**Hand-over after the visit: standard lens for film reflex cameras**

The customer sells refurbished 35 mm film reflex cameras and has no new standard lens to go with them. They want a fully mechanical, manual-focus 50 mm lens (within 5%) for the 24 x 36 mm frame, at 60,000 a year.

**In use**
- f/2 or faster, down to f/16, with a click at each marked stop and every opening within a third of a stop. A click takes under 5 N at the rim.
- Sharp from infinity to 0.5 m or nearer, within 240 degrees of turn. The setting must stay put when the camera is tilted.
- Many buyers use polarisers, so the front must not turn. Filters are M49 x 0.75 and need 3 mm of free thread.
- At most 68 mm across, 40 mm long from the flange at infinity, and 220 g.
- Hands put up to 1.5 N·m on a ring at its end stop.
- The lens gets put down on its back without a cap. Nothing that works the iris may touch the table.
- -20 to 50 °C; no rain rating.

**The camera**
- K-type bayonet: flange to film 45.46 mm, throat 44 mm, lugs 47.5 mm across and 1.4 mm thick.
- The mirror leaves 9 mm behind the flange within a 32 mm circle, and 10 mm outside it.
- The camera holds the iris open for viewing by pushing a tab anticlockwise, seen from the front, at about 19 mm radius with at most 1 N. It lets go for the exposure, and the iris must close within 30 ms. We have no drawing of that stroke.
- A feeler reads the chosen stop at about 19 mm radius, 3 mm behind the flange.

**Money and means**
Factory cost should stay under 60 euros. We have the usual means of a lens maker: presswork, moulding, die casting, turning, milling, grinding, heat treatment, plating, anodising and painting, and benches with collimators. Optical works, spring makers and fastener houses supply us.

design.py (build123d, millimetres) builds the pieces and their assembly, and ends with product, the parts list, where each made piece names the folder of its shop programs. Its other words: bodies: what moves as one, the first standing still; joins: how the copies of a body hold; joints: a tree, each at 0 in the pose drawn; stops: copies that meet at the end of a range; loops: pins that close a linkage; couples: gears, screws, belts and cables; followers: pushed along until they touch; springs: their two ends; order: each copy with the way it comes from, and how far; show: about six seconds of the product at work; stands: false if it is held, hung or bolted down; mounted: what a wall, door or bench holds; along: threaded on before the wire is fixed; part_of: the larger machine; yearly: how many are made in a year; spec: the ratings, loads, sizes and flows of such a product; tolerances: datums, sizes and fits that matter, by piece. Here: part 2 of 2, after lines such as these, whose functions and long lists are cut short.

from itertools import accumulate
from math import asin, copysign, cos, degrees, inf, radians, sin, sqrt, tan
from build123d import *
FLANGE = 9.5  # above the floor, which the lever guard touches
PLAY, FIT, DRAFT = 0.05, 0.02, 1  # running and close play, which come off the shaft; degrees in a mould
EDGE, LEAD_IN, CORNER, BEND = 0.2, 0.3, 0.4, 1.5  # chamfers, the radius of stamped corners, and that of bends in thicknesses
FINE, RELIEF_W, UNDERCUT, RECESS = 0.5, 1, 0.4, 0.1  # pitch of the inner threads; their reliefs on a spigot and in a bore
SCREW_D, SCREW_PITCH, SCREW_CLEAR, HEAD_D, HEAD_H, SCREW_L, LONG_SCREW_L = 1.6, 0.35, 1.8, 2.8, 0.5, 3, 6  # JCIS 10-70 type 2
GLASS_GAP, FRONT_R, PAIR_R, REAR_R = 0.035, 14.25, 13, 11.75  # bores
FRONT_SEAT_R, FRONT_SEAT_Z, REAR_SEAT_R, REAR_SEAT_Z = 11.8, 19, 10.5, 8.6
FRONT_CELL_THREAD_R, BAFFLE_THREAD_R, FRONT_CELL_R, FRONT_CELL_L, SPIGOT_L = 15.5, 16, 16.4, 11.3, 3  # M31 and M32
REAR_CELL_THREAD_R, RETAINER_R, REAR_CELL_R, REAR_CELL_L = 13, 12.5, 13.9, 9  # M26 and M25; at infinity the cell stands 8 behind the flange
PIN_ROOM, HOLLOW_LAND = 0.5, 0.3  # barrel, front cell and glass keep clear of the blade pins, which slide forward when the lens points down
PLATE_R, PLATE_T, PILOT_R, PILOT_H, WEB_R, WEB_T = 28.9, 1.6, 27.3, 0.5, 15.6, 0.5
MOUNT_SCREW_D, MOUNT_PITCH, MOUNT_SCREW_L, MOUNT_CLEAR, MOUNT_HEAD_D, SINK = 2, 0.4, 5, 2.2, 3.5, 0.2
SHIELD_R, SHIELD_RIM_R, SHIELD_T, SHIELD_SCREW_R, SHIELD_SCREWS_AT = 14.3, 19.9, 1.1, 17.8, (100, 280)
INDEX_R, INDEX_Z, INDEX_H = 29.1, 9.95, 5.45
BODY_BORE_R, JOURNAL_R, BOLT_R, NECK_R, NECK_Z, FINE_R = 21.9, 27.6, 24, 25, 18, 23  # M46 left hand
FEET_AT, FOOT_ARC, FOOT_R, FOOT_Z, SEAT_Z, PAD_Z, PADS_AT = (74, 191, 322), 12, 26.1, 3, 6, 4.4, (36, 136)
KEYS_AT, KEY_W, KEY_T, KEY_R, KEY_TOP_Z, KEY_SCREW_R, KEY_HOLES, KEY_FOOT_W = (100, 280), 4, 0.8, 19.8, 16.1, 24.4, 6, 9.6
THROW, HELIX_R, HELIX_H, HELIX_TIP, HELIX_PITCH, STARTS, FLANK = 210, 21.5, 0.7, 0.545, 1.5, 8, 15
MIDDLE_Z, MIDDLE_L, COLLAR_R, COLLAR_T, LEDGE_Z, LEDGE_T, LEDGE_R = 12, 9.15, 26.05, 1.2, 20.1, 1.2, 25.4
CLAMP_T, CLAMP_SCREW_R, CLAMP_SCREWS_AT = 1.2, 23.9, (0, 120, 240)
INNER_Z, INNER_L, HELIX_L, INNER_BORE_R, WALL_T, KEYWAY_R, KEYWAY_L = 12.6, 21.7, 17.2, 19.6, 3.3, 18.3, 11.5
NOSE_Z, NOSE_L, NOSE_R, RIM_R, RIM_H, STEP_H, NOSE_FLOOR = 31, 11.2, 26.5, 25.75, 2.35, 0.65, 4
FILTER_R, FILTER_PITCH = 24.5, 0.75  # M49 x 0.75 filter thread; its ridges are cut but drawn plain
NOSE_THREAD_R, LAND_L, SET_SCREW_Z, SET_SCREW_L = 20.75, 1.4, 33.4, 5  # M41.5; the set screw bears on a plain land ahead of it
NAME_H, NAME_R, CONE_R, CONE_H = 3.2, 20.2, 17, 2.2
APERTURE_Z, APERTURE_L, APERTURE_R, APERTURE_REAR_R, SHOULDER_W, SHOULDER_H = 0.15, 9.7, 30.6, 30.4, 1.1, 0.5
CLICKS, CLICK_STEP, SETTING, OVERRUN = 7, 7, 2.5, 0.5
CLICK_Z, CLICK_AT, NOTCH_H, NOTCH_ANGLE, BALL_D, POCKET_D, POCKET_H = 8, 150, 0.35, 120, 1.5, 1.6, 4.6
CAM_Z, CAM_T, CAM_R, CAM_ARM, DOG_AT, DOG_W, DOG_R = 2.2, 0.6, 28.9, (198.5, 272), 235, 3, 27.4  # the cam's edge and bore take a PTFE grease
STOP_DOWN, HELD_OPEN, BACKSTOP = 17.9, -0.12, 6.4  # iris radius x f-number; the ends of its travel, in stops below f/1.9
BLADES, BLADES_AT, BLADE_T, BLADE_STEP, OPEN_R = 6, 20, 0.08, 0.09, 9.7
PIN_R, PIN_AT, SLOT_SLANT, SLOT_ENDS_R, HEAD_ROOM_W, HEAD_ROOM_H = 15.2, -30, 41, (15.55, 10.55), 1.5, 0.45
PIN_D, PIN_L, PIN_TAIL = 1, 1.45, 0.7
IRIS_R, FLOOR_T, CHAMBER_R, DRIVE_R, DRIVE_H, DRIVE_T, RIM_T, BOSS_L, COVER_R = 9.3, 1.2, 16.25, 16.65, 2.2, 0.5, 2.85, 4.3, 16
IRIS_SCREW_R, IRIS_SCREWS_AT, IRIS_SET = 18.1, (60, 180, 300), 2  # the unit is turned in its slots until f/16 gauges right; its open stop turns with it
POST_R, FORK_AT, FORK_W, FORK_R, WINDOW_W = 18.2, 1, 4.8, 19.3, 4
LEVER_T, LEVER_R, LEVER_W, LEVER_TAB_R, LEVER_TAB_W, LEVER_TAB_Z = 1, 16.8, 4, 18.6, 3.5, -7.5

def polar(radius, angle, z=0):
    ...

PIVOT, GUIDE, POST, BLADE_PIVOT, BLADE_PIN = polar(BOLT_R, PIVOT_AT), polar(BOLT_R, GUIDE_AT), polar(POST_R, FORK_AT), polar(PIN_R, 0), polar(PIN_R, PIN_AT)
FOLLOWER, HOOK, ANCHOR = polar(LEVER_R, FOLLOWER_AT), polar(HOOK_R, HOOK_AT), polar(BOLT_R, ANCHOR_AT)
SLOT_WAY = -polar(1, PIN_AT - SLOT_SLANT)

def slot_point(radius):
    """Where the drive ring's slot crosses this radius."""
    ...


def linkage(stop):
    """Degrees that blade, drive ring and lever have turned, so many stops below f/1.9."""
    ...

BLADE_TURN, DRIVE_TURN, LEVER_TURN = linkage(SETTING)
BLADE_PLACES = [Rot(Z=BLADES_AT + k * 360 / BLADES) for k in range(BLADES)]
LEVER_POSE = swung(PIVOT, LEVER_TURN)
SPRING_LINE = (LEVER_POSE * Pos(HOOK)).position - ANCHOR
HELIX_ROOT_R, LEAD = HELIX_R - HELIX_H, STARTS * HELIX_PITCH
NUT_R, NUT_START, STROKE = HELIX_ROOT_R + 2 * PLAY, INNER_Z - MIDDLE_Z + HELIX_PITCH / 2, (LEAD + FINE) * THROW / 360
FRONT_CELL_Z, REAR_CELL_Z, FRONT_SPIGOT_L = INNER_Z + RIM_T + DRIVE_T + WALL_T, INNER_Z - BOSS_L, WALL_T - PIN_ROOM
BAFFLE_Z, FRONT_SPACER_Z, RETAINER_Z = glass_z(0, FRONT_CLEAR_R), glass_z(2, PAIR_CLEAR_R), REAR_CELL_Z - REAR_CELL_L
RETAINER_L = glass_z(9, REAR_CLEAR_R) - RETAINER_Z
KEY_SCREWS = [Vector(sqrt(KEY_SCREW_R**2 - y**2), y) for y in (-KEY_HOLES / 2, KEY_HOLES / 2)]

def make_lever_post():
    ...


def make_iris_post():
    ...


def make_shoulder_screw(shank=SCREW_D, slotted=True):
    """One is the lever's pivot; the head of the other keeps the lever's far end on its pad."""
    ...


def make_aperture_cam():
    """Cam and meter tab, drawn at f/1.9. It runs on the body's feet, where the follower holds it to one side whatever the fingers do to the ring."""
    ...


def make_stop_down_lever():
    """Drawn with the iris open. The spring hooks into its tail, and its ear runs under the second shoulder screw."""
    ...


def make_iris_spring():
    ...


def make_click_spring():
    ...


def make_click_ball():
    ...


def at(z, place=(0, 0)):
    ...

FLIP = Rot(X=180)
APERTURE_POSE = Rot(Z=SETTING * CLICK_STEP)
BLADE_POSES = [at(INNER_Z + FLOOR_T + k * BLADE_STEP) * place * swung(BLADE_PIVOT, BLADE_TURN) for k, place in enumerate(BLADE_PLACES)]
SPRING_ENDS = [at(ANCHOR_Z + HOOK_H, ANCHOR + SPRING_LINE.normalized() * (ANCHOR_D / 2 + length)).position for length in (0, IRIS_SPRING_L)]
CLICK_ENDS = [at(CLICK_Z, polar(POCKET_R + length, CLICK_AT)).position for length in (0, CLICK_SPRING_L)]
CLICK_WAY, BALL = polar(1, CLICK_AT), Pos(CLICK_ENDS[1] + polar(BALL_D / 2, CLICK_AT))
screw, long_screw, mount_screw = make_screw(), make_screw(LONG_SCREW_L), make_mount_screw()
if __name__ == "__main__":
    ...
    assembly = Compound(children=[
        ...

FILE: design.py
        at(CAM_Z) * APERTURE_POSE * make_aperture_cam(),  # Aperture cam-1
        BALL * make_click_ball(),  # Click ball-1
        Plane(CLICK_ENDS[0], z_dir=CLICK_WAY).location * make_click_spring(),  # Click spring-1
        at(PAD_Z - LEVER_T) * LEVER_POSE * make_stop_down_lever(),  # Stop-down lever-1
        at(PAD_Z - LEVER_T) * LEVER_POSE * Pos(FOLLOWER) * FLIP * make_lever_post(),  # Lever post-1

        at(PAD_Z) * LEVER_POSE * Pos(POST) * make_iris_post(),  # Iris post-1
        *[at(PAD_Z, place) * FLIP * make_shoulder_screw() for place in (PIVOT, GUIDE)],  # Shoulder screw
        Plane(SPRING_ENDS[0], z_dir=SPRING_LINE).location * make_iris_spring(),  # Iris spring-1
        *[at(SEAT_Z - KEY_T) * Rot(Z=angle) * Pos(place) * FLIP * screw for angle in KEYS_AT for place in KEY_SCREWS],  # Screw
        *[at(-WEB_T - SHIELD_T, polar(SHIELD_SCREW_R, angle)) * FLIP * screw for angle in SHIELD_SCREWS_AT],  # Screw

        *[at(LEDGE_Z + LEDGE_T + CLAMP_T, polar(CLAMP_SCREW_R, angle)) * screw for angle in CLAMP_SCREWS_AT],  # Screw
        *[at(INNER_Z + RIM_T + DRIVE_T, polar(IRIS_SCREW_R, angle)) * screw for angle in KEYS_AT],  # Screw
        *[at(FRONT_CELL_Z, polar(IRIS_SCREW_R, angle)) * long_screw for angle in IRIS_SCREWS_AT],  # Long screw
        *[at(SINK, polar(BOLT_R, angle)) * FLIP * mount_screw for angle in FEET_AT],  # Mount screw
    ])


def copies(name, *numbers):
    return [f"{name}-{n}" for n in numbers]


def one(*names):
    return [f"{name}-1" for name in names]


def thread(male, radius, start, end, pitch=FINE):
    return {"male": male, "d": 2 * radius, "pitch": pitch, "from": [0, 0, start], "to": [0, 0, end]}


def made(name, material, finish, *threads, **more):
    folder = name.lower().replace(" ", "_").replace("-", "_")
    return {name: {"folder": folder, "material": material, "finish": finish, **({"threads": list(threads)} if threads else {}), **more}}


def bought_glass(name, kind, grams):
    return {name: {"bought": kind, "material": "glass", "finish": "clear", "grams": grams}}


def bought_screw(name, head, diameter, pitch, length, finish):
    kind = f"JCIS 10-70 {head} screw M{diameter}x{length}, nylon patch"
    return {name: {"bought": kind, "material": "steel", "finish": finish, "threads": [thread(True, diameter / 2, 0, -length, pitch)]}}


def hinge(name, on, moves, place, limits, **more):
    return {"name": name, "type": "hinge", "on": on, "moves": moves, "at": place.position, "axis": UP, "range": limits, **more}


def put(names, way, travel=30, **more):
    return {"put": names, "from": way, "travel": travel, **more}


def group(name, first, *steps):
    return {"group": name, "steps": [{"put": first}, *steps]}


def cell_tolerances(shoulder, seat, seat_height, *bores):
    """From the shoulder that a cell screws down on: the seat of its glass, and the bores that centre it."""
    return {"general": "ISO 2768-fH", "datums": [[shoulder - 0.5, 0, 0]],
            "features": [{"at": [seat + 0.5, 0, seat_height], "place": 0.03}, *({"at": [radius, 0, z], "size": "H7"} for radius, z in bores)]}


ALU, STRIP, BLACK, DARK = "aluminium 6061-T6", "steel C45", "black anodised", "blackened steel"
UP, DOWN, CENTRE = [0, 0, 1], [0, 0, -1], [0, 0, FLANGE]
APERTURE_RANGE = [-SETTING * CLICK_STEP - OVERRUN, (CLICKS - 1 - SETTING) * CLICK_STEP + OVERRUN]
(BLADE_OPEN, DRIVE_OPEN, LEVER_OPEN), (BLADE_SHUT, DRIVE_SHUT, LEVER_SHUT) = (
    [turn - now for turn, now in zip(linkage(stop), linkage(SETTING))] for stop in (HELD_OPEN, CLICKS - 1 + OVERRUN / CLICK_STEP))
LEAVES = {f"blade {k + 1}": pose for k, pose in enumerate(BLADE_POSES)}
POSTS = one("Iris post", "Lever post")
FRONT_GROUP = one("Front cell", "Front doublet", "Front spacer", "Front element", "Baffle")
REAR_GROUP = one("Rear cell", "Rear doublet", "Rear spacer", "Rear element", "Rear retainer")

product = {
    "name": "manual-focus 50 mm f/1.9 camera lens",
    "yearly": 60000,
    "pieces": {
        **made("Body", ALU, BLACK, thread(False, FINE_R, INDEX_Z + RELIEF_W - PLATE_T, NECK_Z - PLATE_T)),
        **made("Bayonet", ALU, "aluminium"),
        **made("Light shield", "ABS", "black plastic"),
        **made("Guide key", "case-hardening steel 16MnCr5", DARK),
        **made("Middle helicoid", "brass C360", "brass", thread(True, FINE_R, 0, LEDGE_Z - COLLAR_T - RELIEF_W - MIDDLE_Z)),
        **made("Focus ring", ALU, BLACK),
        **made("Grip", "rubber NBR", "black rubber"),
        **made("Clamp ring", ALU, "aluminium"),
        **made("Inner helicoid", ALU, BLACK, thread(False, FRONT_CELL_THREAD_R, RIM_T + DRIVE_T + PIN_ROOM, FRONT_CELL_Z - INNER_Z),
               thread(True, NOSE_THREAD_R, NOSE_Z - INNER_Z, INNER_L - LAND_L)),
        **made("Nose", ALU, BLACK, thread(False, NOSE_THREAD_R, 0, INNER_Z + INNER_L - NOSE_Z - RELIEF_W),
               thread(False, FILTER_R, NOSE_FLOOR + RELIEF_W, NOSE_L, FILTER_PITCH)),
        **made("Name ring", ALU, BLACK, thread(True, FILTER_R, 0, NAME_H, FILTER_PITCH)),
        **made("Front cell", ALU, BLACK, thread(True, FRONT_CELL_THREAD_R, -FRONT_SPIGOT_L, -RELIEF_W),
               thread(False, BAFFLE_THREAD_R, BAFFLE_Z + FINE - FRONT_CELL_Z, FRONT_CELL_L)),
        **made("Front spacer", ALU, BLACK),
        **made("Baffle", ALU, BLACK, thread(True, BAFFLE_THREAD_R, 0, SPIGOT_L)),
        **made("Rear cell", ALU, BLACK, thread(True, REAR_CELL_THREAD_R, RELIEF_W, SPIGOT_L),
               thread(False, RETAINER_R, -REAR_CELL_L, RETAINER_L - LEAD_IN - REAR_CELL_L)),
        **made("Rear spacer", ALU, BLACK),
        **made("Rear retainer", ALU, BLACK, thread(True, RETAINER_R, 0, RETAINER_L)),
        **made("Iris housing", ALU, BLACK, thread(False, REAR_CELL_THREAD_R, -BOSS_L, -RELIEF_W)),
        **made("Iris blade", "spring steel", DARK),
        **made("Blade pin", "brass C260", "brass", set=True),
        **made("Drive ring", "steel DC01", DARK),
        **made("Iris cover", "aluminium 5052-H32", BLACK),
        **made("Aperture ring", "PC", "black plastic"),
        **made("Aperture cam", STRIP, DARK),
        **made("Click spring", "spring steel", "steel"),
        **made("Stop-down lever", STRIP, DARK),
        **made("Lever post", "stainless steel 304", "stainless steel", set=True),
        **made("Shoulder screw", "stainless steel 304", "stainless steel", thread(True, SCREW_D / 2, 0, -SCREW_L, SCREW_PITCH)),
        **made("Iris post", "stainless steel 304", "stainless steel", set=True),
        **made("Iris spring", "spring steel", "steel"),
        **bought_glass("Front element", "coated meniscus lens 28.5 mm", 5.4),
        **bought_glass("Front doublet", "coated cemented doublet 26 mm", 14.4),
        **bought_glass("Rear doublet", "coated cemented doublet 23.5 mm", 10.3),
        **bought_glass("Rear element", "coated plano-convex lens 23.5 mm", 4.3),
        **bought_screw("Screw", "pan head", SCREW_D, SCREW_PITCH, SCREW_L, DARK),
        **bought_screw("Long screw", "pan head", SCREW_D, SCREW_PITCH, LONG_SCREW_L, DARK),
        **bought_screw("Mount screw", "countersunk", MOUNT_SCREW_D, MOUNT_PITCH, MOUNT_SCREW_L, "chrome"),
        "Set screw": {"bought": "ISO4026 M1.6x5", "finish": DARK},
        "Grooved pin": {"bought": "grooved pin DIN 1473 1.5x6", "material": "steel", "finish": "steel"},
        "Spring anchor": {"bought": "grooved pin with neck DIN 1469 2x6", "material": "steel", "finish": "steel"},
        "Click ball": {"bought": "BALL 1.5"}},
    "bodies": {
        "frame": one("Body"),
        "focus ring": one("Middle helicoid", "Focus ring", "Grip", "Clamp ring") + copies("Screw", 7, 8, 9),
        "barrel": one("Inner helicoid", "Nose", "Set screw", "Name ring", "Iris housing", "Iris cover") + FRONT_GROUP + REAR_GROUP
        + copies("Screw", 10, 11) + copies("Long screw", 1, 2, 3),
        "aperture ring": one("Aperture ring", "Aperture cam"),
        "lever": one("Stop-down lever") + POSTS,
        "drive ring": one("Drive ring"),
        "ball": one("Click ball"),
        **{name: copies("Iris blade", k + 1) + copies("Blade pin", 2 * k + 1, 2 * k + 2) for k, name in enumerate(LEAVES)}},
    "joins": [
        ["Grip-1", "Focus ring-1", "press"],  # stretched into its groove
        *([pin, "Body-1", "press"] for pin in one("Grooved pin", "Spring anchor")),
        *([post, "Stop-down lever-1", "stake"] for post in POSTS),
        *([f"Blade pin-{k + 1}", f"Iris blade-{k // 2 + 1}", "stake"] for k in range(2 * BLADES))],
    "joints": [
        {"name": "focus", "type": "screw", "on": "frame", "moves": "focus ring", "at": CENTRE, "axis": UP, "pitch": -FINE, "range": [0, THROW]},
        {"name": "extension", "type": "slide", "on": "frame", "moves": "barrel", "at": CENTRE, "axis": UP, "range": [-STROKE, 0]},
        # The ring is set while the camera holds the lever open; at exposure the spring pulls the lever onto the cam, furthest at f/16
        hinge("aperture", "frame", "aperture ring", at(0), APERTURE_RANGE, after={"stop-down": LEVER_OPEN}, holds_by=one("Click ball", "Aperture ring")),
        hinge("stop-down", "frame", "lever", at(PAD_Z, PIVOT), [LEVER_SHUT, LEVER_OPEN], after={"aperture": APERTURE_RANGE[1]}),
        {"name": "click", "type": "slide", "on": "frame", "moves": "ball", "at": BALL.position, "axis": CLICK_WAY, "range": [0, NOTCH_H]},
        hinge("iris", "barrel", "drive ring", at(INNER_Z + DRIVE_H), [DRIVE_SHUT, DRIVE_OPEN]),
        *(hinge(name, "barrel", name, pose * Pos(BLADE_PIVOT), [BLADE_SHUT, BLADE_OPEN]) for name, pose in LEAVES.items())],
    "stops": [
        *({"joint": "focus", "at": end, "between": one("Focus ring", "Grooved pin")} for end in (0, THROW)),
        *({"joint": "aperture", "at": end, "between": one("Aperture ring", "Body")} for end in APERTURE_RANGE),
        {"joint": "stop-down", "at": LEVER_SHUT, "between": one("Lever post", "Aperture cam")},
        {"joint": "stop-down", "at": LEVER_OPEN, "between": one("Iris post", "Iris housing")}],
    "couples": [
        {"follows": "extension", "drive": "focus", "ratio": -STROKE / THROW, "between": one("Inner helicoid", "Middle helicoid"), "starts": STARTS},
        # A post in a fork, whose ratio wanders by 1%
        {"follows": "iris", "drive": "stop-down", "ratio": DRIVE_OPEN / LEVER_OPEN, "between": one("Drive ring", "Iris post")}],
    "loops": [
        {"type": "slot", "between": ["drive ring", name], "at": (pose * Pos(BLADE_PIN) * Pos(Z=DRIVE_H + DRIVE_T / 4 - FLOOR_T - k * BLADE_STEP)).position,
         "axis": UP, "along": SLOT_WAY.rotate(Axis.Z, DRIVE_TURN + BLADES_AT + k * 360 / BLADES)} for k, (name, pose) in enumerate(LEAVES.items())],
    "followers": [{"joint": "click", "between": one("Click ball", "Aperture ring"), "toward": 1}],
    "springs": [
        {"copy": "Iris spring-1", "from": ["frame", SPRING_ENDS[0]], "to": ["lever", SPRING_ENDS[1]]},
        {"copy": "Click spring-1", "from": ["frame", CLICK_ENDS[0]], "to": ["ball", CLICK_ENDS[1]]}],
    "order": [
        *(group(name, copies("Iris blade", k + 1), put(copies("Blade pin", 2 * k + 1), DOWN, 3), put(copies("Blade pin", 2 * k + 2), UP, 3))
          for k, name in enumerate(LEAVES)),
        group("iris", one("Iris housing"), *(put(["@" + name], UP, 5) for name in LEAVES), put(one("Drive ring"), UP, 5),
              put(one("Iris cover"), UP, 5), put(copies("Screw", 10, 11), UP, 5)),
        group("front", FRONT_GROUP[:1], *(put([name], UP) for name in FRONT_GROUP[1:])),
        group("rear", REAR_GROUP[:1], *(put([name], DOWN) for name in REAR_GROUP[1:])),
        group("lever", one("Stop-down lever"), put(POSTS[:1], UP, 5), put(POSTS[1:], DOWN, 5)),
        group("mount", one("Bayonet"), put(one("Light shield"), DOWN), put(copies("Screw", 5, 6), DOWN)),
        {"put": one("Body")}, put(one("Grooved pin"), UP), put(one("Spring anchor"), DOWN),
        put(one("Middle helicoid"), UP), put(one("Inner helicoid"), UP, 12, lead=LEAD, at=CENTRE),
        put(copies("Guide key", 1, 2), DOWN), put(copies("Screw", 1, 2, 3, 4), DOWN),
        put(["@iris"], DOWN), put(copies("Long screw", 1, 2, 3), UP), put(["@lever"], DOWN), put(copies("Shoulder screw", 1, 2), DOWN),
        put(one("Iris spring"), DOWN), put(one("Click spring"), CLICK_WAY, 10), put(one("Click ball"), CLICK_WAY, 10),
        put(one("Aperture ring"), DOWN), put(one("Aperture cam"), DOWN),  # both lie still while the mount goes on
        put(["@mount"], DOWN), put(copies("Mount screw", 1, 2, 3), DOWN),
        put(["@front"], UP), put(["@rear"], DOWN),  # once the iris is set; lacquer locks the threaded rings, the set screw and the shoulder screws
        put(one("Focus ring"), UP), put(one("Clamp ring"), UP), put(copies("Screw", 7, 8, 9), UP),  # tightened with the lens at infinity
        put(one("Nose"), UP), put(one("Set screw"), [0, 1, 0], 10), put(one("Name ring"), UP), put(one("Grip"), UP)],
    "show": [
        {"move": {"focus": THROW, "stop-down": LEVER_OPEN}, "seconds": 1.5}, {"move": {"aperture": APERTURE_RANGE[1] - OVERRUN}, "seconds": 1},
        {"move": {"stop-down": linkage(CLICKS - 1)[2] - LEVER_TURN}, "seconds": 1}, {"move": {"stop-down": LEVER_OPEN}, "seconds": 0.8},
        {"move": {"focus": 0, "aperture": 0}, "seconds": 1.2}, {"move": {"stop-down": 0}, "seconds": 0.5}],
    "spec": {"size": [2 * APERTURE_R, 2 * APERTURE_R, FLANGE + NOSE_Z + NOSE_L], "grams": 195, "mates": [["Nose-1", "M49x0.75"]],
             "work": [{"drive": "focus", "by": "finger", "out": "extension", "travel": 7.3}], "use": "held", "celsius": [-20, 50],
             "loads": [{"joint": "focus", "newton_metres": 1.5}, {"joint": "aperture", "newton_metres": 1.5}, {"joint": "stop-down", "newtons": 10}]},
    "tolerances": {
        "Front cell": cell_tolerances(FRONT_CELL_R, FRONT_SEAT_R, FRONT_SEAT_Z - FRONT_CELL_Z, (PAIR_R, 1), (FRONT_R, 6)),
        "Rear cell": cell_tolerances(REAR_CELL_R, REAR_SEAT_R, REAR_SEAT_Z - REAR_CELL_Z, (REAR_R, -3)),
        "Iris housing": {"general": "ISO 2768-fH", "datums": [[0, -POST_R, RIM_T]], "features": [
            {"at": [0, DRIVE_R, DRIVE_H + EDGE], "size": "H7"}, {"at": [0, INNER_BORE_R - FIT, 1], "size": "h7"},
            *({"at": (place * Pos(PIN_R, 0, FLOOR_T / 2)).position, "size": "H8", "position": 0.03} for place in BLADE_PLACES)]},
        "Drive ring": {"general": "ISO 2768-fH", "features": [
            {"at": [0, DRIVE_R - FIT, DRIVE_T / 2], "size": "h8"},
            # The width of the slots, taken at their round outer ends
            *({"at": (place * Pos(slot_point(SLOT_ENDS_R[0]) - SLOT_WAY * PIN_D / 2) * Pos(Z=DRIVE_T / 2)).position, "size": "H8"} for place in BLADE_PLACES)]},
        "Blade pin": {"features": [{"at": [(PIN_D - FIT) / 2, 0, PIN_L / 2], "size": [-0.015, 0.01]}]}},
    "stands": False, "mounted": one("Bayonet"), "part_of": "35 mm SLR camera",
}
